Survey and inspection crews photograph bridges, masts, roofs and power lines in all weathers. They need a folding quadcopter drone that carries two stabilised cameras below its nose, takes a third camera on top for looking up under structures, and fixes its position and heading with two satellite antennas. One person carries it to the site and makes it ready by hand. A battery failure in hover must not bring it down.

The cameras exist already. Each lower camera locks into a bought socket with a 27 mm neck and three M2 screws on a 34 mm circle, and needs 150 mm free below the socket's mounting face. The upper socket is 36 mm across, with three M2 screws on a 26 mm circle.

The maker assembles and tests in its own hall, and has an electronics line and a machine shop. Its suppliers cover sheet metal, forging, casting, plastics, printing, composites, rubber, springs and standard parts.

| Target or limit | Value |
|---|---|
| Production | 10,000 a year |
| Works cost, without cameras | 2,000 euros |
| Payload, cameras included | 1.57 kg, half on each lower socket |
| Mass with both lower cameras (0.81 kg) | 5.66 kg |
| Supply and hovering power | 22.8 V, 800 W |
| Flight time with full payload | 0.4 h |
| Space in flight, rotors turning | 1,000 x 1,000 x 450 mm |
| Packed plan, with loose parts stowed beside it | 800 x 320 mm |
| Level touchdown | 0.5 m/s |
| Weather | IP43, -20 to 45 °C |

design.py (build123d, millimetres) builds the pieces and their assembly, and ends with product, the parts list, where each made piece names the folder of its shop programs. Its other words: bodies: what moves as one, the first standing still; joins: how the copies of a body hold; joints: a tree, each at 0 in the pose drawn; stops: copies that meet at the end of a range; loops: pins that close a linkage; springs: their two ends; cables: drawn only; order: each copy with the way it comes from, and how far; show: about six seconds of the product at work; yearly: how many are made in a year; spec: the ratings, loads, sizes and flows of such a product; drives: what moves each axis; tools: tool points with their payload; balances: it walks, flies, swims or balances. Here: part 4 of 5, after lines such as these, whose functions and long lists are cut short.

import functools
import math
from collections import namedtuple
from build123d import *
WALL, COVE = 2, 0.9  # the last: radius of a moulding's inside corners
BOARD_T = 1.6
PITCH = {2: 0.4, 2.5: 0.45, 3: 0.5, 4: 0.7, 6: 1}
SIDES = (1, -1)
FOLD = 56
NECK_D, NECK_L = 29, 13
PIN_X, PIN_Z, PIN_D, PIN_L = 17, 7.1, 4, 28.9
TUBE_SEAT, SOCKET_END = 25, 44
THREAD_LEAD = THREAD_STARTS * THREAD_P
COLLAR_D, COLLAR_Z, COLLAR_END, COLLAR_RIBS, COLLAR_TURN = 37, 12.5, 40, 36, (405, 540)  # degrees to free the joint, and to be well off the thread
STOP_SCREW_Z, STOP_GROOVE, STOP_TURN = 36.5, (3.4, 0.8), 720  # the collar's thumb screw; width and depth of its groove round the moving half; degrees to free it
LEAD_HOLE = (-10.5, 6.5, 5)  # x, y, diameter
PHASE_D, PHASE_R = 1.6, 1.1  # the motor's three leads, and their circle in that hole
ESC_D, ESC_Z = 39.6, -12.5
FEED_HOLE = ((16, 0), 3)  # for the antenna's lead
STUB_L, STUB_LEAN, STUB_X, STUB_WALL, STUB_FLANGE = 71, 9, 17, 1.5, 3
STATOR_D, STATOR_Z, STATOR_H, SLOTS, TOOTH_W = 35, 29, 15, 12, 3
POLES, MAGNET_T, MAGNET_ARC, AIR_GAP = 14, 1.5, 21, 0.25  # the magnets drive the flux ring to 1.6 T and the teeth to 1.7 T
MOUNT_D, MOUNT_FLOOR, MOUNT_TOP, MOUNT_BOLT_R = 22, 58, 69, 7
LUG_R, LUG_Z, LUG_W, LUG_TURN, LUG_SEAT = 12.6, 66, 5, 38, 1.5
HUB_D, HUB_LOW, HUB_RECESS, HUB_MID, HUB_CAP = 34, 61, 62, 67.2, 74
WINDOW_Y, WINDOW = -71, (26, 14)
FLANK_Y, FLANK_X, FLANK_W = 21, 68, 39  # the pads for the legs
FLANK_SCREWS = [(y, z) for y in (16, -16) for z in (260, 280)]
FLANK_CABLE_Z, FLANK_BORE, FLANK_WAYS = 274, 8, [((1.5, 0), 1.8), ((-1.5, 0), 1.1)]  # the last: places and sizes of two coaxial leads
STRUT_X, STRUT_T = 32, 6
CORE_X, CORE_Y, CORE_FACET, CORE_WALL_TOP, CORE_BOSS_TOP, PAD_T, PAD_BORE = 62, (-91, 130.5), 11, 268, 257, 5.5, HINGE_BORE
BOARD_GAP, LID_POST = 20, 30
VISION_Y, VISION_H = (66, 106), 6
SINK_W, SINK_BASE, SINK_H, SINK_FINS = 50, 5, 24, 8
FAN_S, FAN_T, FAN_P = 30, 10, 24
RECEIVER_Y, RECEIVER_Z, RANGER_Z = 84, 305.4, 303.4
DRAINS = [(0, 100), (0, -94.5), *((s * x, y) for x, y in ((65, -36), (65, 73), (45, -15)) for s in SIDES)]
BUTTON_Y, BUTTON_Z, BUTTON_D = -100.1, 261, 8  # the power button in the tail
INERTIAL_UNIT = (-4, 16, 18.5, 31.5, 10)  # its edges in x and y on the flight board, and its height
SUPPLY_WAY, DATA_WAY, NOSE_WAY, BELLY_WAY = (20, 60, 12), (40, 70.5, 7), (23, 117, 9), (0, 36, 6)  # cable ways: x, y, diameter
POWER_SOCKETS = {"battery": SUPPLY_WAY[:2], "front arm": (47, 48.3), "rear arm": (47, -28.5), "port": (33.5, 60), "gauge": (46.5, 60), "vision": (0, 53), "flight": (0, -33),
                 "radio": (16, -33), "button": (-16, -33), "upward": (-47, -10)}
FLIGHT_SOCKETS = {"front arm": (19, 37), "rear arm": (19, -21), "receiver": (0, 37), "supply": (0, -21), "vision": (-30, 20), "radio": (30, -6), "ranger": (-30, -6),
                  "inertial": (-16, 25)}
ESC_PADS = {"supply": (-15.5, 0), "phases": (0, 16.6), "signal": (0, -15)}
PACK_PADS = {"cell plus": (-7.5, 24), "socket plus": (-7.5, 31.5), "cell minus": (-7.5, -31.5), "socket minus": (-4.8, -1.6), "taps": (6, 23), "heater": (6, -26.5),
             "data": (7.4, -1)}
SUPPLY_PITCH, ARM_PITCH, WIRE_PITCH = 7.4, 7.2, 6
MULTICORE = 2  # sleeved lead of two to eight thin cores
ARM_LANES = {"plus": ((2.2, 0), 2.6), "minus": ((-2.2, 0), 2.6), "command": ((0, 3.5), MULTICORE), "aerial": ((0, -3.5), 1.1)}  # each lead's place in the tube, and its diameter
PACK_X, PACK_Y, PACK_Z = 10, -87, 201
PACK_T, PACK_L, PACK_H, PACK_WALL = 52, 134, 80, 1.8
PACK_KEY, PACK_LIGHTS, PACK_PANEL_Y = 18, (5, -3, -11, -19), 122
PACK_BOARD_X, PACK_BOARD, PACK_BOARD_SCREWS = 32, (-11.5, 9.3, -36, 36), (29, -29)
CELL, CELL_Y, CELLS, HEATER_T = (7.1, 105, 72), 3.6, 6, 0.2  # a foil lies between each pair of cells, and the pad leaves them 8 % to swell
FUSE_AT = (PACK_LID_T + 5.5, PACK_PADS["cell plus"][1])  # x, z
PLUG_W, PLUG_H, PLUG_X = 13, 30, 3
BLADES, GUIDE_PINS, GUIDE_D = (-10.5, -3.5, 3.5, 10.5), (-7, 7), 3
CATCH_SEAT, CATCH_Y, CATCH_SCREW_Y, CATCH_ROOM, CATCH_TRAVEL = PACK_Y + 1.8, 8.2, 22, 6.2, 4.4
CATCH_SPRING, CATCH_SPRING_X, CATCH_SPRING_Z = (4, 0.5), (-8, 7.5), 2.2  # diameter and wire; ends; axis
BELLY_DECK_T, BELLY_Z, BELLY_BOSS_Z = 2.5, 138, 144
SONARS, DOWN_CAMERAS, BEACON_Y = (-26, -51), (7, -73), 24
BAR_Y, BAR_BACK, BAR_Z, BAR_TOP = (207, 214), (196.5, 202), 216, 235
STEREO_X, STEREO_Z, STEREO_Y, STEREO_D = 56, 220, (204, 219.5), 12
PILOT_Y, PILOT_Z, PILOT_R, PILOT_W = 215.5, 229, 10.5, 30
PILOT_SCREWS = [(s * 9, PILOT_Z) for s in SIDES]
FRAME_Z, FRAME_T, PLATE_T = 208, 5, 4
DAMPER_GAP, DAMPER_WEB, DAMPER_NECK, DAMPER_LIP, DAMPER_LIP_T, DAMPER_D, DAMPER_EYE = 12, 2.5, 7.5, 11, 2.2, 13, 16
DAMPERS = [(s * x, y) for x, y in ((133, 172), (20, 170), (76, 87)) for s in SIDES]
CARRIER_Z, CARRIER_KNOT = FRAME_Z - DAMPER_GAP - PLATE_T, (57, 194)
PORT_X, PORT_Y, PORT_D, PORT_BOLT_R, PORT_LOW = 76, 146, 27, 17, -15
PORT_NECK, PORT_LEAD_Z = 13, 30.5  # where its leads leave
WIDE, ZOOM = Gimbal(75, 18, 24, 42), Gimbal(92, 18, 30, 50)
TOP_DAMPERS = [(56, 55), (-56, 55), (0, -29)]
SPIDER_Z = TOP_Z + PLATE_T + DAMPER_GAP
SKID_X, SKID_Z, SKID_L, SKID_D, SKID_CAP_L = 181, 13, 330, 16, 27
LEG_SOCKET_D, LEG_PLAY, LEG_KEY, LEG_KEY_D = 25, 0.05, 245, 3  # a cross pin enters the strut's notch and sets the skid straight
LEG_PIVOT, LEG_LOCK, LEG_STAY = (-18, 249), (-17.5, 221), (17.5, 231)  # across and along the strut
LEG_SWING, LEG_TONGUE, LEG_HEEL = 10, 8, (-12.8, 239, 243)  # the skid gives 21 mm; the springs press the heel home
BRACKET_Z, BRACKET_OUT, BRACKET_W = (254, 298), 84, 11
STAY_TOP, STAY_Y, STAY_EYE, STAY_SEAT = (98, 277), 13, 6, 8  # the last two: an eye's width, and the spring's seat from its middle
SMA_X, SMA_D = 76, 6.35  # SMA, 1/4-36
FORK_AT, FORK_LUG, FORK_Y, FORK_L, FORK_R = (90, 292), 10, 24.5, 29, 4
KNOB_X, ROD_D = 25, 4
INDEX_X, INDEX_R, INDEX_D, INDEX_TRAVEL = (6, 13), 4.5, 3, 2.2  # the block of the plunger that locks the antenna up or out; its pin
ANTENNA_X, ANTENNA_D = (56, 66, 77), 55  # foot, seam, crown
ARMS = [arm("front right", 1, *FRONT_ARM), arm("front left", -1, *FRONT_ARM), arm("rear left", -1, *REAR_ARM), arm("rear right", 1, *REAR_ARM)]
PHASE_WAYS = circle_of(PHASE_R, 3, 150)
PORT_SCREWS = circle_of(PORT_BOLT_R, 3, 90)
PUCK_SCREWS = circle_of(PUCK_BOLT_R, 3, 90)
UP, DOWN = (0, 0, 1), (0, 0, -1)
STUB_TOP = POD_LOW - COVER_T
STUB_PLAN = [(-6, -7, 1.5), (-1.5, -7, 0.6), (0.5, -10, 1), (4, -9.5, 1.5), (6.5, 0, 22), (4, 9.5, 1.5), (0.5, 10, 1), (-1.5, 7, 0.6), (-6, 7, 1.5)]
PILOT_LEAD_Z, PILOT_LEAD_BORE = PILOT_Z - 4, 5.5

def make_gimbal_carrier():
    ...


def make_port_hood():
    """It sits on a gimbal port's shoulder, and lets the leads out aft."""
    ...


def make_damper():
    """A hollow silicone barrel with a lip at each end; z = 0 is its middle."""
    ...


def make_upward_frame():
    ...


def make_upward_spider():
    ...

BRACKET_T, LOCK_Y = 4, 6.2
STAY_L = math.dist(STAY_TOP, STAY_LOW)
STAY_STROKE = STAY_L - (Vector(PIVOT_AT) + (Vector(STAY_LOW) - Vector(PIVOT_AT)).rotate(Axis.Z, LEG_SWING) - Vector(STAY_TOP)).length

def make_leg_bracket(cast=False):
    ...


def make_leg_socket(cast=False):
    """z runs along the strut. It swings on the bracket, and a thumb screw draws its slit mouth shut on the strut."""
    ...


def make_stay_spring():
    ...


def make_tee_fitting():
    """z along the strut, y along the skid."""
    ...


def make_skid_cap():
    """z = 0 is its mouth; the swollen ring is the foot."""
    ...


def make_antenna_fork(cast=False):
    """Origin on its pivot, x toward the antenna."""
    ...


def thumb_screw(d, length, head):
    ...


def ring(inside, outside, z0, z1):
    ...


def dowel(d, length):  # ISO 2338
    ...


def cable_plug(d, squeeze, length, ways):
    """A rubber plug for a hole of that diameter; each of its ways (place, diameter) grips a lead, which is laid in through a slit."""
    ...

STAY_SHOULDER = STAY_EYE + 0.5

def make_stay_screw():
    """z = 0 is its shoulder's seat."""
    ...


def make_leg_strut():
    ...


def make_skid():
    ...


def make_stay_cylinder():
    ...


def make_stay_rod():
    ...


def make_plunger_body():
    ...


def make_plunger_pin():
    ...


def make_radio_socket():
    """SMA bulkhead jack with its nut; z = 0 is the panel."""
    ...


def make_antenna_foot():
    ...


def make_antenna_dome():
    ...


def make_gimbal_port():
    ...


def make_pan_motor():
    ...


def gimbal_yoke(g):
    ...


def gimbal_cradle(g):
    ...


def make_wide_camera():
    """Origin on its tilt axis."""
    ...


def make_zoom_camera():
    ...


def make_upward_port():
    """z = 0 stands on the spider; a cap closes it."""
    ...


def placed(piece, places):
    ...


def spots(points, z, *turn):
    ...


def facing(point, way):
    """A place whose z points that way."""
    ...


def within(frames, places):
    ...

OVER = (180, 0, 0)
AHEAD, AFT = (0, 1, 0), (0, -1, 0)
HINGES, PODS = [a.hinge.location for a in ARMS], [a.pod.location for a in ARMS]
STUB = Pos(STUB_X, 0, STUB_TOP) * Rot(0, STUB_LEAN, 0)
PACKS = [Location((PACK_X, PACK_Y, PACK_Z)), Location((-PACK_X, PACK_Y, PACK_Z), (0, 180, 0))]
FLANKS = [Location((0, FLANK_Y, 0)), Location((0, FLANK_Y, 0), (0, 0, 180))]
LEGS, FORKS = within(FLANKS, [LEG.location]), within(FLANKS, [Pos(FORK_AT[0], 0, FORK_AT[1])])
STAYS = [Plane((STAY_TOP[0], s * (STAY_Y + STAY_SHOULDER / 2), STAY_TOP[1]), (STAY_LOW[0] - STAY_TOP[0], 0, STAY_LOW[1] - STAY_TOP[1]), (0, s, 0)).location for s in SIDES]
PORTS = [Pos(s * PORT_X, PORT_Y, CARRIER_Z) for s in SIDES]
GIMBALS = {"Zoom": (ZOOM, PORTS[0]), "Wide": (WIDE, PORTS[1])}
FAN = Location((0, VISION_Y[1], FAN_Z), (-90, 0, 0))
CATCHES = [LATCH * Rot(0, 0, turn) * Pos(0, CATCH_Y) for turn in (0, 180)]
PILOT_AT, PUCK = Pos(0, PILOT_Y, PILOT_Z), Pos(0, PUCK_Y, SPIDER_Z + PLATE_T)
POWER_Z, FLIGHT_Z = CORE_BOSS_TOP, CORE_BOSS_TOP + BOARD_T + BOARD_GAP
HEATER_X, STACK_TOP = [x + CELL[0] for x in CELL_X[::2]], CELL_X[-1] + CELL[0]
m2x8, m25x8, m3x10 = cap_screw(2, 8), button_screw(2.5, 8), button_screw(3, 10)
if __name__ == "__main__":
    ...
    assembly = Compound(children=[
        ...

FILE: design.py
        *placed(make_damper(), spots(DAMPERS, FRAME_Z - DAMPER_GAP / 2) + spots(TOP_DAMPERS, SPIDER_Z - DAMPER_GAP / 2)),  # Damper
        make_gimbal_carrier(),  # Gimbal carrier-1
        *placed(make_gimbal_port(), PORTS),  # Gimbal port
        *placed(make_port_hood(), PORTS),  # Port hood
        *placed(m2x8, within(PORTS, spots(PORT_SCREWS, PLATE_T))),  # Port screw
        # Cameras
        PORTS[0] * make_pan_motor(),  # Zoom pan motor-1
        PORTS[0] * gimbal_yoke(ZOOM),  # Zoom yoke-1
        PORTS[0] * gimbal_cradle(ZOOM),  # Zoom cradle-1
        PORTS[0] * Pos(0, ZOOM.ahead, -ZOOM.drop) * make_zoom_camera(),  # Zoom camera-1
        PORTS[1] * make_pan_motor(),  # Wide pan motor-1
        PORTS[1] * gimbal_yoke(WIDE),  # Wide yoke-1
        PORTS[1] * gimbal_cradle(WIDE),  # Wide cradle-1
        PORTS[1] * Pos(0, WIDE.ahead, -WIDE.drop) * make_wide_camera(),  # Wide camera-1
        # Upward mount
        make_upward_frame(),  # Upward frame-1
        make_upward_spider(),  # Upward spider-1
        PUCK * make_upward_port(),  # Upward port-1
        *placed(m2x8, within([PUCK], spots(PUCK_SCREWS, -PLATE_T, *OVER))),  # Upward port screw
        # Legs
        *placed(make_leg_bracket(), FLANKS),  # Leg bracket
        *placed(m3x10, within(FLANKS, [facing((FLANK_X + BRACKET_T - 0.3, y, z), (1, 0, 0)) for y, z in FLANK_SCREWS])),  # Bracket screw
        *placed(cable_plug(FLANK_BORE, 0.5, 10, FLANK_WAYS), within(FLANKS, [Plane((FLANK_X - 6.2, 0, FLANK_CABLE_Z), AHEAD, (1, 0, 0)).location])),  # Flank bush
        *placed(make_leg_socket(), LEGS),  # Leg socket
        *placed(dowel(PIN_D, 24), within(LEGS, [facing((LEG_PIVOT[0], -12, LEG_PIVOT[1]), AHEAD)])),  # Leg pin
        *placed(dowel(LEG_KEY_D, 24), within(LEGS, [facing((0, -12, LEG_KEY), AHEAD)])),  # Leg key
        *placed(make_stay_cylinder(), within(FLANKS, STAYS)),  # Stay cylinder
        *placed(make_stay_rod(), within(FLANKS, STAYS)),  # Stay rod
        *placed(make_stay_spring(), within(within(FLANKS, STAYS), [facing((STAY_SEAT, 0, 0), (1, 0, 0))])),  # Stay spring
        *placed(make_stay_screw(), within(within(FLANKS, STAYS), spots([(0, 0), (STAY_L, 0)], -STAY_SHOULDER / 2))),  # Stay screw
        *placed(make_leg_strut(), LEGS),  # Leg strut
        *placed(thumb_screw(4, 12, 14), within(LEGS, [facing((LEG_LOCK[0], LOCK_Y, LEG_LOCK[1]), AHEAD)])),  # Leg lock screw
        *placed(make_tee_fitting(), LEGS),  # Tee fitting
        *placed(make_skid(), within(LEGS, [facing((0, 0, 0), AHEAD)])),  # Skid
        *placed(make_skid_cap(), within(LEGS, [facing((0, s * (SKID_L / 2 - SKID_CAP_L), 0), (0, s, 0)) for s in SIDES])),  # Skid cap
        # Satellite antennas
        *placed(make_radio_socket(), within(FLANKS, [Pos(SMA_X, 0, BRACKET_Z[1])])),  # Antenna socket
        *placed(make_antenna_fork(), FORKS),  # Antenna fork
        *placed(ring(4.3, 9, 0, 0.5), within(FORKS, [facing((0, s * FORK_LUG, 0), (0, s, 0)) for s in SIDES])),  # Fork washer
        *placed(dowel(PIN_D, 60), within(FORKS, [facing((0, -30, 0), AHEAD)])),  # Fork pin
        *placed(make_plunger_body(), FORKS),  # Plunger body
        *placed(make_plunger_pin(), FORKS),  # Plunger pin
        *placed(make_antenna_foot(), FORKS),  # Antenna foot
        *placed(make_antenna_dome(), FORKS),  # Antenna dome
        *placed(thumb_screw(3, 6, 9), within(FORKS, spots([(KNOB_X, s * FORK_Y) for s in SIDES], ROD_D / 2 + 6))),  # Antenna screw
    ])


# ---------------------------------------------------------------- product
def made(name, material, finish):
    return {name: {"folder": name.lower().replace(" ", "_"), "material": material, "finish": finish}}


def bought(names, what, finish="blackened steel", **more):
    return {name: {"bought": what, "finish": finish, **more} for name in names.split(", ")}


def unit(what, material, finish="black plastic", **grams):
    return {name.replace("_", " "): {"bought": what, "material": material, "finish": finish, "grams": g} for name, g in grams.items()}


def thread(male, d, start, end, pitch=None):
    return {"male": male, "d": d, "pitch": pitch or PITCH[d], "from": list(start), "to": list(end)}


def nth(name, k, count=1):
    """The copies of a piece that belong to the k-th arm, battery or leg."""
    return [f"{name}-{k * count + i + 1}" for i in range(count)]


def every(name, count):
    return nth(name, 0, count)


def of(k, *names):
    return [f"{name}-{k + 1}" for name in names]


def xyz(vector):
    return [round(v, 4) for v in vector]


def point(frame, *local):
    return xyz((frame * Pos(*local)).position)


def way(frame, *local):
    return xyz((frame * Pos(*local)).position - frame.position)


def put(copies, source=None, travel=30, **more):
    step = {"put": [copies] if isinstance(copies, str) else copies, **more}
    return {**step, "from": xyz(source), "travel": travel} if source else step


def group(name, *steps):
    return {"group": name, "steps": list(steps)}


SHELL, DARK, BLACK = "#2e2f31 plastic", "#2b2c2e paint", "#1c1c1e plastic"
CASTING, NYLON, CARBON = "aluminium A380", "PA6-GF30", "carbon fibre epoxy"
ZOOM_UNIT = "30x zoom camera on a gimbal, a brushless motor on each of three axes, 17 V 11 W"
WIDE_UNIT = "20 MP camera on a gimbal, a brushless motor on each of three axes, 17 V 9 W"
STATOR_UNIT, BEARING_UNIT = "wound motor stator 35 x 15, 12 slots, 400 rpm/V, 26 V 35 A", "flanged stainless ball bearing F685ZZ, 5 x 11 x 5, clearance MC5"
ANTENNA_UNIT, PILOT_UNIT = "dual-band satellite antenna on rods, 3.3 V", "pilot camera with tilt motor, 5 V 2 W"
FAN_UNIT = "fan with brushless motor, 30 x 30 x 10, 12 V 0.8 W"


def standoff_threads(length):
    return [thread(True, 3, (0, 0, 0), (0, 0, -6)), thread(False, 3, (0, 0, length), (0, 0, length - 9))]


PIECES = {
    **made("Hull", "PC-ABS", SHELL), **made("Top shell", "PC-ABS", SHELL), **made("Nose grille", "PC-ABS", BLACK), **made("Core", CASTING, DARK),
    **made("Lid gasket", "foam", "black foam"), **made("Pod gasket", "foam", "black foam"),
    **made("Infrared window", "PC", "#4a0a28 plastic"), **made("Tail lens", "PC", "#101012 plastic"),
    **made("Power board", "FR4", "green"), **made("Flight board", "FR4", "green"), **made("Battery board", "FR4", "green"), **made("Speed controller", "FR4", "green"),
    **made("Heat sink", "aluminium 6063-T6", "aluminium"),
    **made("Battery bay", NYLON, BLACK), **made("Belly deck", NYLON, BLACK), **made("Belly cover", "PC-ABS", SHELL),
    **made("Catch housing", NYLON, BLACK), **made("Battery catch", "acetal (POM)", BLACK), **made("Catch spring", "stainless steel 304", "stainless steel"),
    **made("Battery case", "PC V0", SHELL), **made("Battery lid", "PC V0", SHELL), **made("Battery key", "silicone", "black rubber"),
    **made("Arm seal", "silicone", "black rubber"), **made("Fixed hinge", CASTING, DARK), **made("Moving hinge", CASTING, DARK), **made("Lock collar", CASTING, DARK),
    **made("Motor pod", NYLON, SHELL), **made("Pod cover", CASTING, DARK), **made("Arm light lens", "PC", "clear"), **made("Antenna stub", "PC-ABS", BLACK),
    **made("Motor base", CASTING, "#1c1c1e paint"), **made("Motor bell", "aluminium 6061-T6", "black anodised"), **made("Flux ring", "mild steel S235", "blackened steel"),
    **made("Motor shaft", "stainless steel 420", "stainless steel"), **made("Propeller spring", "stainless steel 304", "stainless steel"),
    **made("Anticlockwise mount", NYLON, BLACK), **made("Clockwise mount", NYLON, BLACK),
    **made("Anticlockwise propeller", NYLON, SHELL), **made("Clockwise propeller", NYLON, SHELL), **made("Propeller cap", NYLON, BLACK),
    **made("Right nose strut", CASTING, DARK), **made("Left nose strut", CASTING, DARK), **made("Sensor bar", CASTING, DARK), **made("Nose brace", NYLON, SHELL),
    **made("Gimbal frame", CASTING, DARK), **made("Gimbal carrier", NYLON, SHELL), **made("Port hood", "PC-ABS", SHELL), **made("Damper", "silicone", "black rubber"),
    **made("Upward frame", NYLON, SHELL), **made("Upward spider", NYLON, "#45433f plastic"),
    **made("Leg socket", CASTING, DARK), **made("Stay spring", "spring steel", "blackened steel"),
    **made("Leg bracket", CASTING, DARK), **made("Antenna fork", CASTING, DARK), **made("Tee fitting", NYLON, BLACK), **made("Skid cap", "rubber EPDM", "black rubber"),
    **bought("Mount screw, Pilot camera screw, Port screw, Upward port screw", "ISO4762 M2x8"),
    **bought("Grille screw, Radio screw, Strut screw, Sensor bar screw, Brace foot screw", "ISO7380 M2.5x8"),
    **bought("Heat sink screw", "ISO4762 M2.5x12"), **bought("Fan screw", "ISO4762 M2.5x16"), **bought("Hinge screw", "ISO4762 M2.5x30"),
    **bought("Motor screw", "ISO4762 M3x8"), **bought("Lid screw", "ISO4762 M3x14"), **bought("Bay screw", "ISO10642 M3x10"),
    **bought("Board screw, Ear screw, Catch screw", "ISO7380 M3x8"), **bought("Brace screw, Bracket screw", "ISO7380 M3x10"),
    **bought("Belly screw, Battery board screw", "TAPPING 2.2x6.5"), **bought("Pod screw", "TAPPING 2.2x13"), **bought("Stub screw", "TAPPING 2.2x16"),
    **bought("Belly deck screw", "TAPPING 2.9x9.5"), **bought("Frame screw", "TAPPING 2.9x13"),
    **bought("Fork pin", "ISO2338 4x60", "stainless steel"), **bought("Leg pin", "ISO2338 4x24", "stainless steel"), **bought("Leg key", "ISO2338 3x24", "stainless steel"),
    **bought("Hinge dowel", "ISO2338 2x6", "stainless steel"), **bought("Tube key", "ISO2338 2x4", "stainless steel"),
    **bought("Hinge washer", "polyurethane rubber washer 4.3 x 9 x 1.2, 90 Shore A", "black rubber", material="polyurethane rubber"),
    **bought("Fork washer", "DIN137 M4"), **bought("Shaft clip", "DIN6799 4"),
    **bought("Collar ring", "ORING 25x2.5", "black rubber"), **bought("Shaft shim", "shim washer 5 x 7 x 0.2", "stainless steel", material="stainless steel"),
    **bought("Catch insert", "INSERT M3x5", "brass"),
    **bought("Stay screw", "low-head shoulder screw 4 x 6.5, M3 x 6", material="steel", threads=[thread(True, 3, (0, 0, 0), (0, 0, -6))]),
    **bought("Hinge pin", "ground pin 4 x 29, tapped M2.5 at both ends", "stainless steel", material="stainless steel",
             threads=[thread(False, 2.5, (0, 0, a), (0, 0, b)) for a, b in ((0, 8), (PIN_L, PIN_L - 8))]),
    **bought("Pin screw", "wafer-head socket screw M2.5 x 6", material="steel", threads=[thread(True, 2.5, (0, 0, 0), (0, 0, -6))]),
    **{f"{name} bush": {"bought": f"slit rubber grommet for a {d} mm hole", "material": "rubber EPDM", "finish": "black rubber"}
       for name, d in (("Arm", PAD_BORE), ("Motor", LEAD_HOLE[2]), ("Feed", FEED_HOLE[1]), ("Nose", PILOT_LEAD_BORE), ("Data", DATA_WAY[2]),
                       ("Floor", NOSE_WAY[2]))},
    **bought("Notch grommet", "slit rubber grommet for an 8 x 6 notch", "black rubber", material="rubber EPDM"),
    **bought("Deck plug", "slit rubber sealing insert 5 mm, three holes", "black rubber", material="rubber EPDM"),
    **bought("Flank bush", "slit rubber sealing insert 8 mm, two holes", "black rubber", material="rubber EPDM"),
    **bought("Cable clamp", "slit rubber cable clamp insert 20 mm, four holes", "black rubber", material="rubber EPDM"),
    **bought("Leg lock screw", "knurled thumb screw M4 x 12 with locking patch, head 14", material="steel", threads=[thread(True, 4, (0, 0, 0), (0, 0, -12))]),
    **bought("Antenna screw, Collar screw", "knurled thumb screw M3 x 6 with locking patch, head 9", material="steel", threads=[thread(True, 3, (0, 0, 0), (0, 0, -6))]),
    **bought("Board post", "aluminium standoff M3 x 20 + 6", "aluminium", material="aluminium", threads=standoff_threads(BOARD_GAP)),
    **bought("Lid post", "aluminium standoff M3 x 30 + 6", "aluminium", material="aluminium", threads=standoff_threads(LID_POST)),
    **unit("carbon fibre tube 22 x 20 x 164, notched to order", CARBON, "#25231f plastic", Front_arm_tube=17),
    **unit("carbon fibre tube 22 x 20 x 172, notched to order", CARBON, "#25231f plastic", Rear_arm_tube=18),
    **unit("carbon fibre tube 19 x 17, ground, cut and notched to order", CARBON, "#25231f plastic", Leg_strut=21),
    **unit("carbon fibre tube 16 x 14 x 324", CARBON, "#25231f plastic", Skid=24),
    **unit("miniature oil damper with spring seats, 46 between eyes, 6 stroke", "aluminium and steel", "black anodised", Stay_cylinder=3, Stay_rod=2.5),
    **unit("index plunger M6 with spring and knob, pin 3", "stainless steel", "blackened steel", Plunger_body=1.8, Plunger_pin=1.6),
    **unit("sealed push button 8 mm, 30 V 0.1 A, IP67", "PA6", Power_button=1.5),
    **unit("inertial unit, two sensors and two barometers on a damped mass in a closed, foam-vented case, 3.3 V 0.1 W", "aluminium and FR4", "aluminium", Inertial_unit=9),
    **{f"{name} mesh": {"bought": f"water-repellent vent mesh, 0.1 mm openings, self-adhesive, cut to order for the {name.lower()}", "material": "polyester", "finish": "black fabric"}
       for name in ("Nose", "Tail", "Belly")},
    **unit("drain screen with 0.5 mm openings for a 3.4 mm hole", "PA6", Drain_screen=0.02),
    **unit(STATOR_UNIT, "electrical steel", "steel", Stator=54), **unit(STATOR_UNIT, "copper", "copper", Winding=27),
    **unit(BEARING_UNIT, "stainless steel", "stainless steel", Bearing_outer_ring=1.5, Bearing_inner_ring=0.6),
    **unit("arc magnet N45SH, 15 x 7 x 1.5", "neodymium", "nickel", Magnet=1.2),
    **unit("soft silicone thermal pad 3 mm, 3 W/mK, cut to order", "silicone", "grey rubber", Thermal_pad=6),
    **unit("flexible strip antenna 2.4 and 5.8 GHz", "polyimide and copper", Radio_antenna=0.6),
    **unit("lithium polymer pouch cell 3.8 V 7660 mAh 15 C, 7.1 x 72 x 105", "lithium polymer", "aluminium", Cell=126),
    **unit("heater foil 23 V 13 W with thermistor and thermal fuse", "polyimide", "orange plastic", Heater_foil=2.5),
    **unit("fuse 75 V 60 A, 12.5 x 10 x 6.7", "ceramic and copper", "white plastic", Battery_fuse=2), **unit("light pipe 4.5 long for a 2 mm hole", "PC", "clear", Light_pipe=0.02),
    **unit("soft foam pad 105 x 72 x 5", "foam", "black foam", Cell_pad=3),
    **unit("blade battery socket, 4 poles, 26 V 60 A", "PA6 and copper", Battery_socket=9), **unit("blade battery plug with flange and guide pins, 4 poles, 26 V 60 A", "PA6 and copper", Bay_plug=10),
    **unit(FAN_UNIT, "pbt, glass-filled", Fan_frame=5.2, Fan_rotor=3.6),
    **unit("vision and video processor module, 12 V 8 W", "aluminium and FR4", "aluminium", Vision_module=32),
    **unit("radio link module 2.4 and 5.8 GHz with transponder receiver, 12 V 5 W", "steel and FR4", "tin", Radio_module=22),
    **unit("satellite receiver with patch antenna and compass, 5 V 0.5 W", "ceramic and FR4", "tin", Satellite_receiver=24),
    **unit("infrared range sensor 5 m with status light, 5 V 0.6 W", "ABS", Infrared_ranger=3),
    **unit("ultrasonic range sensor 16 mm, 5 V 0.2 W", "aluminium", "#77736c paint", Sonar=4),
    **unit("camera module 7 mm, 5 V 0.3 W", "ABS and glass", Downward_camera=2), **unit("camera module 12 mm, 5 V 0.3 W", "ABS and glass", "#0c0c10 plastic", Stereo_camera=3),
    **unit("white LED beacon 13 mm, 5 V 1 W", "PC", "white plastic", Beacon=2),
    **unit(PILOT_UNIT, "ABS and aluminium", SHELL, Pilot_camera_mount=9, Pilot_camera=12),
    **unit("twist-lock gimbal socket with contacts, 17 V 4 A", "aluminium and PA6", DARK, Gimbal_port=38),
    **unit("twist-lock gimbal socket with cap and lead, 17 V 4 A", "aluminium and PA6", DARK, Upward_port=34),
    **unit(ZOOM_UNIT, "aluminium", DARK, Zoom_pan_motor=62, Zoom_yoke=84, Zoom_cradle=90, Zoom_camera=320),
    **unit(WIDE_UNIT, "aluminium", DARK, Wide_pan_motor=52, Wide_yoke=52, Wide_cradle=49, Wide_camera=100),
    **unit(ANTENNA_UNIT, "aluminium and ceramic", DARK, Antenna_foot=42), **unit(ANTENNA_UNIT, "ASA", "#e4e2da plastic", Antenna_dome=14),
    **unit("SMA jack, knurled to press in, 50 ohm", "brass", "gold", Antenna_socket=3),
}
PIECES["Plunger body"]["threads"] = [thread(True, 6, (INDEX_X[1], 0, 0), (INDEX_X[0], 0, 0))]
PIECES["Pilot camera mount"]["threads"] = [thread(False, 2, (x, BAR_BACK[1] + 0.3 - PILOT_Y, 0), (x, -PILOT_R - 0.3, 0)) for x, _ in PILOT_SCREWS]
PIECES["Gimbal port"]["threads"] = [thread(False, 2, (*at, 0), (*at, -4)) for at in PORT_SCREWS]
PIECES["Upward port"]["threads"] = [thread(False, 2, (*at, 0), (*at, 5)) for at in PUCK_SCREWS]

BODIES, JOINS, JOINTS, STOPS, DRIVES, SPRINGS, LOOPS = {"frame": []}, [], [], [], [], [], []
LOCKED = [(every(f"{name} screw", n), "Core-1") for name, n in (("Hinge", 12), ("Bracket", 8), ("Bay", 6), ("Strut", 4))]
ARM_STEPS, PROPELLER_STEPS, PACK_STEPS, LEG_STEPS, CAMERA_STEPS = [], [], [], [], []

for k, (a, hinge, pod) in enumerate(zip(ARMS, HINGES, PODS)):
    link, lock, rotor, fold = (f"{a.name} {what}" for what in ("arm", "collar", "rotor", "fold"))
    tube = f"{'Front' if k < 2 else 'Rear'} arm tube-{k % 2 + 1}"
    blades, mount = of(k // 2, *(f"{'Anticlockwise' if a.hand > 0 else 'Clockwise'} {part}" for part in ("propeller", "mount")))
    fixed, moving, collar, pin, seal, housing, lens, board, gap_pad, cover, stub, aerial = of(
        k, "Fixed hinge", "Moving hinge", "Lock collar", "Hinge pin", "Arm seal", "Motor pod", "Arm light lens", "Speed controller", "Thermal pad", "Pod cover", "Antenna stub",
        "Radio antenna")
    base, stator, winding, shaft, clip, bell, iron, key, spring, cap = of(
        k, "Motor base", "Stator", "Winding", "Motor shaft", "Shaft clip", "Motor bell", "Flux ring", "Tube key", "Propeller spring", "Propeller cap")
    arm_bush, motor_bush, feed_bush, clamp, plug, gasket, o_ring, shim = of(
        k, "Arm bush", "Motor bush", "Feed bush", "Cable clamp", "Deck plug", "Pod gasket", "Collar ring", "Shaft shim")
    outer, inner, magnets = nth("Bearing outer ring", k, 2), nth("Bearing inner ring", k, 2), nth("Magnet", k, POLES)
    dowels, washers, cover_screws = nth("Hinge dowel", k, 2), nth("Hinge washer", k, 2), nth("Pod screw", k, 2) + nth("Stub screw", k, 2)
    out, up, down = a.hinge.z_dir, a.pod.z_dir, -a.pod.z_dir
    BODIES[link] = [moving, tube, housing, lens, board, gap_pad, cover, stub, aerial, base, stator, winding, motor_bush, feed_bush, clamp, plug, gasket, o_ring, *outer,
                    key, *cover_screws, *nth("Motor screw", k, 4)]
    latch, stop_screw = f"{lock} screw", f"Collar screw-{k + 1}"
    BODIES[lock], BODIES[latch] = [collar], [stop_screw]
    BODIES[rotor] = [shaft, shim, clip, bell, iron, mount, spring, blades, cap, *inner, *magnets, *nth("Mount screw", k, 3)]
    JOINS += [[arm_bush, "Core-1", "press"], [motor_bush, base, "press"], [feed_bush, cover, "press"], [clamp, tube, "press"], [plug, housing, "press"],
              [tube, moving, "glue"], [tube, housing, "glue"], [lens, housing, "glue"], [aerial, stub, "glue"], [stator, base, "glue"], [shaft, bell, "press"],
              [iron, bell, "glue"], [gap_pad, cover, "glue"], [gasket, cover, "glue"], [cap, blades, "weld"],
              *([r, base, "glue"] for r in outer), *([r, shaft, "press"] for r in inner), [key, moving, "press"], *([d, fixed, "press"] for d in dowels), *([m, iron, "glue"] for m in magnets),
              [spring, mount, "glue"],  # by its lowest coil, so that it stays when the propeller is off
              [blades, mount, "snap"]]  # a bayonet that the spring keeps seated
    LOCKED += [(nth("Mount screw", k, 3), bell), (nth("Motor screw", k, 4), base), (nth("Pin screw", k, 2), pin)]
    JOINTS += [
        {"name": fold, "type": "hinge", "on": "frame", "moves": link, "at": point(hinge, PIN_X, 0, PIN_Z), "axis": xyz(a.hinge.y_dir), "range": [0, FOLD],
         "after": {latch: STOP_TURN, lock: COLLAR_TURN[0], rotor: 90}, "holds_by": [washers[0], moving]},
        {"name": lock, "type": "screw", "on": link, "moves": lock, "at": xyz(a.hinge.origin), "axis": xyz(out), "pitch": THREAD_LEAD, "range": [0, COLLAR_TURN[1]],
         "comes_out": True, "after": {latch: STOP_TURN}, "holds_by": [o_ring, collar]},  # off its thread, it stays on the tube
        {"name": latch, "type": "screw", "on": lock, "moves": latch, "at": point(hinge, 0, 0, STOP_SCREW_Z), "axis": xyz(a.hinge.y_dir), "pitch": PITCH[3],
         "range": [0, STOP_TURN], "holds_by": [stop_screw, collar]},  # by its locking patch
        {"name": rotor, "type": "hinge", "on": link, "moves": rotor, "at": xyz(a.pod.origin), "axis": xyz(up * a.hand)}]
    STOPS += [{"joint": fold, "at": at, "between": [moving, fixed]} for at in (0, FOLD)] + [{"joint": lock, "at": 0, "between": [collar, moving]}]
    DRIVES.append({"joint": rotor, "by": [stator, iron], "rated": 0.55, "peak": 0.8, "speed": 45000})  # 0.024 N m/A at 23 and 35 A; 7500 rpm takes 18.8 V and gives 35 N
    SPRINGS.append({"copy": spring, "from": [rotor, point(pod, 0, 0, MOUNT_FLOOR)], "to": [rotor, point(pod, 0, 0, HUB_CAP)]})
    ARM_STEPS += [
        group(f"{a.name} bell", put(iron), put(bell, up), put(magnets, down), put(shaft, down, 70), put([outer[0], inner[0]], down, 45), put(mount, up),
              put(nth("Mount screw", k, 3), up)),
        group(f"{a.name} motor", put(base), put(motor_bush, up), put([stator, winding], up), put(f"@{a.name} bell", up, 60),
              put([outer[1], inner[1]], down), put(shim, down), put(clip, -out, 25)),
        group(f"{a.name} stub", put(stub), put(aerial, way(pod * STUB, 0, 0, 1), 70)),
        group(link, put(housing), put(tube, -out, 40), put(clamp, -out, 40), put(f"@{a.name} motor", up), put(nth("Motor screw", k, 4), down, 40), put(plug, down),
              put(lens, out), put(board, down),
              group(f"{a.name} cover", put(cover), put([gap_pad, gasket, feed_bush], up)), put(f"@{a.name} cover", down),
              put(f"@{a.name} stub", down), put(cover_screws, down)),
        group(f"{a.name} root", put(fixed), put([seal, *dowels], -out)),
        put(f"@{a.name} root", out), put(nth("Hinge screw", k, 3), out, 45),
        group(f"{a.name} knuckle", put(moving), put(key, a.hinge.y_dir, 10)), put(f"@{a.name} knuckle", out), put(washers, (a.hinge.x_dir + out).normalized(), 12), put(pin, up, 35),
        *(put(screw, a.hinge.y_dir * s, 10) for screw, s in zip(nth("Pin screw", k, 2), SIDES)), put(o_ring, in_place="opened"), put(collar, out, 40, lead=THREAD_LEAD, at=xyz(a.hinge.origin)),
        put(stop_screw, a.hinge.y_dir, 10), put(f"@{link}", out),
        put(arm_bush, -out, PAD_T + 1)]  # round the leads, once their plugs are through
    PROPELLER_STEPS += [put(spring, up), group(f"{a.name} propeller", put(blades), put(cap, up)),
                        put(f"@{a.name} propeller", up, turn={"at": xyz(a.pod.origin), "axis": xyz(up), "angle": a.hand * LUG_TURN})]

for k, (side, pack, seat) in enumerate(zip(("right", "left"), PACKS, CATCHES)):
    battery, release = f"{side} battery", f"{side} battery catch"
    case, lid, cushion, board, key, socket, plug, fuse, catch, spring, insert = of(
        k, "Battery case", "Battery lid", "Cell pad", "Battery board", "Battery key", "Battery socket", "Bay plug", "Battery fuse", "Battery catch", "Catch spring", "Catch insert")
    cells, foils, screws, pipes = nth("Cell", k, CELLS), nth("Heater foil", k, CELLS // 2), nth("Battery board screw", k, 2), nth("Light pipe", k, len(PACK_LIGHTS))
    stack = [layer for trio in zip(cells[::2], foils, cells[1::2]) for layer in trio] + [cushion]
    out, inward = way(pack, 1, 0, 0), way(pack, -1, 0, 0)
    BODIES[battery], BODIES[release] = [case, lid, board, key, socket, fuse, *pipes, *stack, *screws], [catch]
    JOINS += [[lid, case, "weld"], [socket, case, "glue"], [plug, "Battery bay-1", "glue"], [cushion, case, "glue"], *([pipe, case, "glue"] for pipe in pipes),
              [insert, "Battery bay-1", "press"],  # sunk in hot
              [fuse, cells[0], "glue"], *([p, q, "glue"] for p, q in zip(stack, stack[1:]))]
    JOINTS += [
        {"name": battery, "type": "slide", "on": "frame", "moves": battery, "at": xyz(pack.position), "axis": list(AFT), "range": [0, PACK_L], "comes_out": True,
         "after": {release: CATCH_TRAVEL}, "holds_by": [catch, lid]},
        {"name": release, "type": "slide", "on": "frame", "moves": release, "at": xyz(seat.position), "axis": inward, "range": [0, CATCH_TRAVEL]}]
    STOPS += [{"joint": battery, "at": 0, "between": [socket, plug]}, *({"joint": release, "at": at, "between": [catch, "Catch housing-1"]} for at in (0, CATCH_TRAVEL))]
    SPRINGS.append({"copy": spring, **{end: [body, point(seat, x, 0, CATCH_SPRING_Z)] for end, body, x in zip(("from", "to"), ("frame", release), CATCH_SPRING_X)}})
    PACK_STEPS += [group(battery, put(case), put(pipes, out), put(key, inward, 50), put(board, inward, 50), put(screws, inward, 50),
                         *(put(layer, inward, 60) for layer in (*stack[::-1], fuse, socket, lid))), put(f"@{battery}", AFT, 150)]

for k, (side, flank, leg, fork) in enumerate(zip(("right", "left"), FLANKS, LEGS, FORKS)):
    antenna, index, gear = f"{side} antenna", f"{side} antenna plunger", f"{side} leg"
    bracket, socket, pivot, key, strut, lock, tee, skid = of(k, "Leg bracket", "Leg socket", "Leg pin", "Leg key", "Leg strut", "Leg lock screw", "Tee fitting", "Skid")
    jack, yoke, pin, foot, dome, plunger, bolt = of(k, "Antenna socket", "Antenna fork", "Fork pin", "Antenna foot", "Antenna dome", "Plunger body", "Plunger pin")
    caps, washers, screws = nth("Skid cap", k, 2), nth("Fork washer", k, 2), nth("Stay screw", k, 4)
    out, ends = way(flank, 1, 0, 0), [way(flank, 0, s, 0) for s in SIDES]
    BODIES[antenna], BODIES[index] = [yoke, foot, dome, plunger, *nth("Antenna screw", k, 2)], [bolt]
    BODIES[gear] = [socket, key, strut, lock, tee, skid, *caps, *screws[1::2]]
    JOINS += [[strut, tee, "glue"], [skid, tee, "glue"], *([c, skid, "press"] for c in caps), [strut, socket, "clamp"], [key, socket, "press"], [pivot, bracket, "press"],
              [jack, bracket, "press"], [f"Flank bush-{k + 1}", "Core-1", "press"], [pin, bracket, "press"]]
    LOCKED += [(screws[::2], bracket), (screws[1::2], socket), ([plunger], yoke)]
    JOINTS += [  # an antenna is raised and locked before the propellers go on: on its way it passes within a few millimetres of the front rotor's disc
        {"name": antenna, "type": "hinge", "on": "frame", "moves": antenna, "at": xyz(fork.position), "axis": ends[1], "range": [0, 90], "after": {index: INDEX_TRAVEL},
         "holds_by": [bolt, bracket]},
        {"name": index, "type": "slide", "on": antenna, "moves": index, "at": xyz(fork.position), "axis": out, "range": [0, INDEX_TRAVEL], "holds_by": [plunger, bolt]},
        {"name": gear, "type": "hinge", "on": "frame", "moves": gear, "at": point(leg, LEG_PIVOT[0], 0, LEG_PIVOT[1]), "axis": ends[1], "range": [0, LEG_SWING],
         "holds_by": "load"}]  # a landing spreads it against its springs
    STOPS += [*({"joint": antenna, "at": at, "between": [yoke, bracket]} for at in (0, 90)), {"joint": gear, "at": 0, "between": [socket, bracket]},
              {"joint": gear, "at": LEG_SWING, "between": of(2 * k, "Stay cylinder", "Stay rod")}]
    LEG_STEPS += [
        group(f"{side} socket", put(socket), put(key, ends[0])),
        group(f"{side} bracket", put(bracket), put(jack, UP), put(yoke, out), *(put(w, UP, 15) for w in washers), put(pin, ends[0], 65), put([plunger, bolt], out),
              put(f"@{side} socket", way(leg, 1, 0, 0)), put(pivot, ends[0])),
        put(f"@{side} bracket", out), put(nth("Bracket screw", k, 4), out, 12)]
    for i, (end, stay) in enumerate(zip(ends, within([flank], STAYS))):
        cylinder, piston, spring = of(2 * k + i, "Stay cylinder", "Stay rod", "Stay spring")
        upper, lower = f"{side} stay {i + 1}", f"{side} stay rod {i + 1}"
        BODIES[upper], BODIES[lower] = [cylinder], [piston]
        JOINTS += [{"name": upper, "type": "hinge", "on": "frame", "moves": upper, "at": xyz(stay.position), "axis": ends[1]},
                   {"name": lower, "type": "slide", "on": upper, "moves": lower, "at": xyz(stay.position), "axis": way(stay, -1, 0, 0), "range": [0, round(STAY_STROKE, 2)]}]
        LOOPS.append({"between": [lower, gear], "at": point(stay, STAY_L, 0, 0), "axis": ends[1]})
        SPRINGS.append({"copy": spring, "from": [upper, point(stay, STAY_SEAT, 0, 0)], "to": [lower, point(stay, STAY_L - STAY_SEAT, 0, 0)]})
        LEG_STEPS += [group(upper, put(cylinder), put(spring, way(stay, 1, 0, 0)), put(piston, way(stay, 1, 0, 0))), put(f"@{upper}", end), put(screws[2 * i:2 * i + 2], end)]
    LEG_STEPS += [
        group(gear, put(tee), put(skid, ends[0], 200), put(strut, way(leg, 0, 0, 1), 40), *(put(c, end) for c, end in zip(caps, ends))),
        put(f"@{gear}", way(leg, 0, 0, -1), 50), put(lock, ends[0]), put([foot, dome], out), put(nth("Antenna screw", k, 2), UP)]

for k, (name, (g, port)) in enumerate(GIMBALS.items()):
    motor, yoke, cradle, camera = of(0, *(f"{name} {part}" for part in ("pan motor", "yoke", "cradle", "camera")))
    parent, middle = "frame", point(port, 0, g.ahead, -g.drop)
    for motion, fixed, moving, at, axis, limits in (("pan", motor, yoke, xyz(port.position), UP, [-320, 320]), ("roll", yoke, cradle, middle, AHEAD, [-20, 20]),
            ("tilt", cradle, camera, middle, (1, 0, 0), [-120, 30])):
        joint = f"{name.lower()} {motion}"
        BODIES[joint] = [moving]
        JOINTS.append({"name": joint, "type": "hinge", "on": parent, "moves": joint, "at": at, "axis": list(axis), "range": limits})
        DRIVES.append({"joint": joint, "by": [fixed, moving], "rated": 0.08, "peak": 0.2, "speed": 90})  # torques estimated
        parent = joint
    JOINS.append([motor, f"Gimbal port-{k + 1}", "snap"])  # a bayonet with a release button
    CAMERA_STEPS.append(put([motor, yoke, cradle, camera], DOWN, 20, turn={"at": xyz(port.position), "axis": list(UP), "angle": 90 * SIDES[k]}))

BODIES.update({"pilot camera": ["Pilot camera-1"], "fan": ["Fan rotor-1"]})
JOINTS += [
    {"name": "pilot camera", "type": "hinge", "on": "frame", "moves": "pilot camera", "at": xyz(PILOT_AT.position), "axis": [1, 0, 0], "range": [-90, 30]},
    {"name": "fan", "type": "hinge", "on": "frame", "moves": "fan", "at": xyz(FAN.position), "axis": list(AHEAD)}]
DRIVES += [{"joint": "pilot camera", "by": ["Pilot camera mount-1", "Pilot camera-1"], "rated": 0.005, "peak": 0.01, "speed": 90},
           {"joint": "fan", "by": ["Fan frame-1", "Fan rotor-1"], "rated": 0.0004, "peak": 0.0008, "speed": 51000}]
LOWER_DAMPERS, UPPER_DAMPERS = every("Damper", 9)[:6], every("Damper", 9)[6:]
FLOOR_BUSHES = [*every("Data bush", 2), *every("Floor bush", 2)]
DRAIN_SCREENS = every("Drain screen", len(DRAINS))
BELLY_SENSORS = [*every("Sonar", 2), *every("Downward camera", 2), "Beacon-1"]
JOINS += [
    *([piece, "Hull-1", "press"] for piece in FLOOR_BUSHES), ["Nose mesh-1", "Nose grille-1", "glue"], ["Belly mesh-1", "Belly cover-1", "glue"],
    *([piece, "Hull-1", "glue"] for piece in ("Notch grommet-1", "Tail mesh-1", "Power button-1", "Lid gasket-1", *DRAIN_SCREENS)),
    *([piece, "Top shell-1", "glue"] for piece in ("Infrared window-1", "Tail lens-1", "Satellite receiver-1", "Infrared ranger-1")),
    ["Inertial unit-1", "Flight board-1", "glue"], *([hood, port, "glue"] for hood, port in zip(every("Port hood", 2), every("Gimbal port", 2))),
    ["Nose bush-1", "Sensor bar-1", "press"],
    *([screw, host, "glue"] for screws, host in LOCKED for screw in screws),  # medium thread lock, undone with a key
    *([piece, "Belly cover-1", "glue"] for piece in BELLY_SENSORS), *([piece, "Sensor bar-1", "glue"] for piece in every("Stereo camera", 2)),
    *([d, plate, "snap"] for d in LOWER_DAMPERS for plate in ("Gimbal frame-1", "Gimbal carrier-1")),  # lips pulled through their eyes
    *([d, plate, "snap"] for d in UPPER_DAMPERS for plate in ("Upward frame-1", "Upward spider-1"))]


def lead(d, finish, *stretches, bend=3.5):
    """A cable through the corners of its stretches (body, frame, corners), with every corner rounded to so many diameters."""
    corners = [(body, (frame * Pos(*c)).position) for body, frame, *points in stretches for c in points]
    runs = [q - p for (_, p), (_, q) in zip(corners, corners[1:])]
    reach = [0, *(bend * d * math.tan(math.radians(u.get_angle(v)) / 2) for u, v in zip(runs, runs[1:])), 0]
    room = [min(1, 0.98 * run.length / (a + b or 1)) for run, a, b in zip(runs, reach, reach[1:])]
    through = [[corners[0][0], xyz(corners[0][1]), xyz(runs[0].normalized())]]
    for i, (body, p) in enumerate(corners[1:-1]):
        for run, s in ((runs[i], -1), (runs[i + 1], 1)):
            through.append([body, xyz(p + run.normalized() * (s * max(reach[i + 1] * min(room[i:i + 2]), 0.2))), xyz(run.normalized())])
    return {"d": d, "finish": finish, "through": [*through, [corners[-1][0], xyz(corners[-1][1]), xyz(runs[-1].normalized())]]}


def fixed_run(side, *corners):
    return "frame", Location(), *((side * x, y, z) for x, y, z in corners)


def socket_end(sockets, name, top, rise, dx=0):
    """The last two corners of a lead that drops into an upright socket."""
    x, y = sockets[name]
    return (x + dx, y, rise), (x + dx, y, top)


RED, PLAIN, GREY = "red rubber", "black rubber", "grey rubber"
ON_POWER, ON_FLIGHT, ON_ESC = POWER_Z + BOARD_T + 3, FLIGHT_Z + BOARD_T + 3, ESC_Z + BOARD_T
to_power, to_flight = functools.partial(socket_end, POWER_SOCKETS), functools.partial(socket_end, FLIGHT_SOCKETS)
MODULE_Z = CORE_BOSS_TOP + VISION_H / 2

# Supply rails
#   22.8 V, 35 A hovering, 92 A with all four drives at their rating and 120 A for seconds: two packs in parallel, each fused at 60 A, and switched and watched by
#     its battery board; 4 mm2 from the cells to the power board, an XT60 plug for each arm
#   17 V 2 A for the three gimbal ports, 12 V 1.5 A for vision module, radio and fan, 5 V 1.5 A for the flight board and its sensors: converters on the power board
#   3.3 V 0.2 A: regulator on the flight board
# Rotors: a speed controller under each motor (three half bridges, 35 A peak, position from the windings), fed by a 1.5 mm2 pair and commanded by a lead from the flight board
# Gimbal and pilot camera motors have their drivers inside, and take power and commands by the port leads and the nose lead; the vision module switches the fan
# Sensors: stereo, downward and pilot cameras, sonars and beacon to the vision module; inertial unit, ranger and satellite receiver to the flight board;
#   antennas by coaxial leads
# Video: a screened lead from each of the three ports to the vision module, and one from there to the radio
# Heaters: three foils a pack in parallel on the battery board's switch, which reads the middle foil's thermistor
# Lost battery: the flight board caps the total draw at 50 A, below the remaining fuse's 60 A
# Stopping: the pilot's command stops the bridges; the power button in the tail closes and opens the switches of both packs
CABLES = []
for k, (a, hinge, pod) in enumerate(zip(ARMS, HINGES, PODS)):
    link, side, front = f"{a.name} arm", math.copysign(1, a.root.origin.X), k < 2
    end = "front arm" if front else "rear arm"

    def along_arm(lane, colour, tip, inside):
        """A lead from the pod, through tube and hinge, to the hull's inside."""
        (x, y), d = ARM_LANES[lane]
        return lead(d, colour, (link, pod, *tip, (-36, x, y)), (link, a.root.location, (y, -x, SOCKET_END)),
                    ("frame", a.root.location, (y, -x, -NECK_L), (y, -x, -NECK_L - PAD_T - 8)), fixed_run(side, *inside))

    for s, lane, colour in zip(SIDES, ("plus", "minus"), (RED, PLAIN)):
        x, (u, v), dx = ESC_PADS["supply"][0], POWER_SOCKETS[end], -s * side * (1 if front else -1)
        inside = [(40 + 2.5 * dx, 84, 274), (u + 2 * dx, 68, 292)] if front else [(39 + 2.5 * dx, -54, 288), (u + 2 * dx, -44, 293)]
        plug = [(u, v + dx * ARM_PITCH / 2, z) for z in (293, ON_POWER + 7)]
        CABLES.append(along_arm(lane, colour, [(x, s * WIRE_PITCH / 2, z) for z in (ON_ESC, -1)], [*inside, *plug]))
    inside = [(33, 88, 280), (28, 60, 291)] if front else [(26, -46, 290)]
    CABLES.append(along_arm("command", GREY, [(*ESC_PADS["signal"], ON_ESC + 3), (*ESC_PADS["signal"], 3), (-12, -3, 3.5)], [*inside, *to_flight(end, ON_FLIGHT, 291)]))
    loop = [(27, -49, 275), (19, -48, 269), (22, -60, 262), (13.5, -60, 262)]  # slack for the fold
    inside = [(34, 90, 266), (38, 66, 273), (38.5, 40, 274), (38.5, -24, 274), (30, -44, 268), (10, -46, 262), (10, -54, 262)] if front else loop
    aerial = [point(STUB, STUB_PLAN[0][0] + STUB_WALL + 0.9, 0, -9), (*FEED_HOLE[0], STUB_TOP - 2), (*FEED_HOLE[0], 5), (-8, 0, 6)]
    CABLES.append(along_arm("aerial", PLAIN, aerial, inside))
    for i, (dx, dy) in enumerate(PHASE_WAYS):
        x, y, _ = LEAD_HOLE
        u, v = ESC_PADS["phases"][0] + (i - 1) * WIRE_PITCH, ESC_PADS["phases"][1]
        CABLES.append(lead(PHASE_D, "copper", (link, pod, (x + dx, y + dy, STATOR_Z - 2), (x + dx, y + dy, 5), (u, v, -1), (u, v, ON_ESC))))

for side, name, pack, flank, fork in zip(SIDES, ("right", "left"), PACKS, FLANKS, FORKS):
    battery, cell_end = f"{name} battery", CELL_Y + CELL[1]

    def to_pad(name, x, depth=0):
        """The last two corners of a lead that rises to the battery board."""
        u, v = PACK_PADS[name]
        return (x, PACK_PANEL_Y + u, v), (PACK_BOARD_X - depth, PACK_PANEL_Y + u, v)

    for s, pole, colour in zip(SIDES, ("plus", "minus"), (RED, PLAIN)):  # inside the pack, sleeved copper straps 8 x 0.5
        x, y, z = SUPPLY_WAY[0] - s * SUPPLY_PITCH / 2, SUPPLY_WAY[1], PACK_Z + side * s * BLADES[-1]
        start = (FUSE_AT[0] + 5, cell_end + 4, FUSE_AT[1]) if s > 0 else (20, cell_end, PACK_PADS["cell minus"][1])
        blade = [(u, PACK_L - 9, s * BLADES[-1]) for u in (PLUG_X + PLUG_W, PLUG_X + PLUG_W + 4)]
        CABLES += [lead(1, colour, (battery, pack, start, *to_pad(f"cell {pole}", 20))), lead(1, colour, (battery, pack, *blade, *to_pad(f"socket {pole}", 25))),
                   lead(4, colour, fixed_run(side, (x, PACK_Y + PACK_L + 12, z), (x, 72, z), (x, 72, 229), (x, y, 241), (x, y, POWER_Z)))]
    middle, z = HEATER_X[1] + HEATER_T / 2, PACK_PADS["heater"][1]
    CABLES += [lead(MULTICORE, GREY, (battery, pack, (20, cell_end, 16), *to_pad("taps", 20, 2))),
               lead(MULTICORE, GREY, (battery, pack, (PLUG_X + PLUG_W, PACK_PANEL_Y + PACK_PADS["data"][0], PACK_PADS["data"][1]), to_pad("data", 0)[1])),
               lead(1.4, RED, (battery, pack, (middle, cell_end, z), *to_pad("heater", middle, 2))),
               *(lead(0.8, RED, (battery, pack, (x, cell_end, z + 6), (x + 2 * s, cell_end + 0.9, z + 6), (middle - 2 * s, cell_end + 0.9, z + 6), (middle, cell_end, z + 6)))
                 for s, x in zip(SIDES, HEATER_X[::2])),
               lead(MULTICORE, GREY, fixed_run(side, (19.5, PACK_Y + PACK_L + 12, PACK_Z), (19.5, 64, PACK_Z), (41.5, 70.5, 222), (41.5, 70.5, 270),
                                               *to_power("gauge", ON_POWER, 270)))]
    (x, y, _), outlet = NOSE_WAY, CARRIER_Z + PORT_LEAD_Z
    CABLES += [lead(3, PLAIN, fixed_run(side, (PORT_X + 1.2, PORT_Y - PORT_NECK / 2, outlet), (PORT_X + 1.2, PORT_Y - 22, outlet), (52, 122, 230), (x + 1.5, y - 1, 232), (x + 1.5, y - 1, 263),
                                        (29.5, 100, 265), (29.5, 78, 266), *to_power("port", ON_POWER, 276))),
               lead(1.6, PLAIN, fixed_run(side, (PORT_X - 2, PORT_Y - PORT_NECK / 2, outlet), (PORT_X - 2, PORT_Y - 18, outlet), (52, 126, 231), (x + 1.8, y + 2, 236), (x + 1.8, y + 2, 267),
                                          (32.5, 104, 268), (32.5, 92, MODULE_Z + 1), (SINK_W / 2, 92, MODULE_Z + 1))),
               lead(MULTICORE, PLAIN, fixed_run(side, (STEREO_X, STEREO_Y[0] + 2.5, STEREO_Z), (STEREO_X, 200, STEREO_Z), (STRUT_X + 1, 201, 230), (STRUT_X + 1, 172, 238),
                                                (STRUT_X + 1, 140, 240), (x - 1, y + 2.5, 238), (x - 1, y + 2.5, MODULE_Z), (x - 3, VISION_Y[1], MODULE_Z)))]
    ((u, _), satellite), ((v, _), radio) = FLANK_WAYS
    inside = [(FLANK_X + 8.5, u, FLANK_CABLE_Z), (FLANK_X - 14, u, FLANK_CABLE_Z)]
    CABLES += [lead(satellite, PLAIN, (f"{name} antenna", fork, (ANTENNA_X[0] - 2, 0, -2), (36, 4, -8), (20, 14, -12)),
                    ("frame", flank, (92, 13, 284), (80, 15, FLANK_CABLE_Z), *inside),
                    fixed_run(side, (52, 50, 296), (30, RECEIVER_Y - 6, RECEIVER_Z - 6), (17, RECEIVER_Y - 6, RECEIVER_Z - 6))),
               lead(radio, PLAIN, ("frame", flank, (SMA_X, 0, BRACKET_Z[1] - 9), (SMA_X, v, FLANK_CABLE_Z), (FLANK_X - 12, v, FLANK_CABLE_Z)),
                    fixed_run(side, (52, -20, 272), (54, -40, 272), (30, -52, 264), (5, -48, 262), (5, -54, 262)))]

x, y, _ = NOSE_WAY
belly = [(BEACON_Y, 6), (DOWN_CAMERAS[0], 8), (SONARS[0], 9), (SONARS[1], 9), (DOWN_CAMERAS[1], 8)]
CABLES += [
    *(lead(MULTICORE, GREY, fixed_run(1, (3, p - 1.1, BELLY_Z + WALL + h), (3.5, p - 1.1, 152.5), (3.5, q + 1.1, 152.5), (3, q + 1.1, BELLY_Z + WALL + i))) for (p, h),
      (q, i) in zip(belly, belly[1:])),
    *(lead(MULTICORE, GREY, fixed_run(-1, (e, BEACON_Y + 7.4, BELLY_Z + 5), (e, BELLY_WAY[1], BELLY_Z + 5), (e, BELLY_WAY[1], 200), (e, 58 - e, 226), (12, 72 - e, 238),
                                      (38.7, 70.5 - e, 238), (38.7, 70.5 - e, MODULE_Z), (SINK_W / 2, 76 - e, MODULE_Z))) for e in (1.05, -1.05)),
    lead(MULTICORE, PLAIN, fixed_run(-1, (0, BAR_BACK[1], PILOT_LEAD_Z), (0, 191, PILOT_LEAD_Z), (STRUT_X - 1, 196, 232), (STRUT_X - 1, 170, 238), (STRUT_X - 1, 140, 240),
                                     (x - 2.6, y - 1, 238), (x - 2.6, y - 1, MODULE_Z), (x - 6, VISION_Y[1], MODULE_Z))),
    lead(MULTICORE, RED, fixed_run(1, (FAN_S / 2, 111, 272), (20, 111, 272), (20, 111, MODULE_Z + 1), (17, VISION_Y[1], MODULE_Z + 1))),
    lead(MULTICORE, GREY, fixed_run(1, *to_power("vision", ON_POWER, 270)[::-1], (0, 62, 270), (0, 62, MODULE_Z + 0.5), (0, VISION_Y[0], MODULE_Z + 0.5))),
    lead(MULTICORE, GREY, fixed_run(1, *to_power("flight", ON_POWER, 291)[::-1], *to_flight("supply", ON_FLIGHT, 291))),
    lead(MULTICORE, GREY, fixed_run(1, *to_power("radio", ON_POWER, 273)[::-1], (8, -60, 273), (8, -60, CORE_BOSS_TOP + 8))),
    lead(MULTICORE, GREY, fixed_run(1, *to_flight("radio", ON_FLIGHT, 296)[::-1], (0, -58, 290), (0, -60, CORE_BOSS_TOP + 8))),
    lead(MULTICORE, GREY, fixed_run(1, *to_flight("receiver", ON_FLIGHT, 298)[::-1], (0, 8, 300), (16, 8, 300), (16, 50, 300), (4, 58, RECEIVER_Z - 6), (4, RECEIVER_Y - 17, RECEIVER_Z - 6))),
    lead(MULTICORE, GREY, fixed_run(1, *to_flight("inertial", ON_FLIGHT, 291)[::-1], (INERTIAL_UNIT[0], FLIGHT_SOCKETS["inertial"][1], 289))),
    lead(MULTICORE, GREY, fixed_run(1, (0, BUTTON_Y + 5, BUTTON_Z + BUTTON_D / 2), (0, BUTTON_Y + 5, 287), (-16, -60, 287), (-16, -48, 273), *to_power("button", ON_POWER, 273))),
    lead(MULTICORE, PLAIN, fixed_run(1, (6, VISION_Y[0], MODULE_Z + 1.5), (6, 58, MODULE_Z + 1.5), (6, 50, 274), (-8, 20, 274), (-8, -62, 274), (-8, -62, CORE_BOSS_TOP + 8))),
    lead(MULTICORE, GREY, fixed_run(1, *to_flight("ranger", ON_FLIGHT, RANGER_Z - 3)[::-1], (-26, 22, RANGER_Z - 3), (-10, 22, RANGER_Z - 3), (-8, WINDOW_Y + 5, RANGER_Z - 3))),
    lead(MULTICORE, GREY, fixed_run(1, *to_flight("vision", ON_FLIGHT, 296)[::-1], (-24, 52, 296), (-12, 58, 280), (-12, 60, MODULE_Z + 1), (-12, VISION_Y[0], MODULE_Z + 1))),
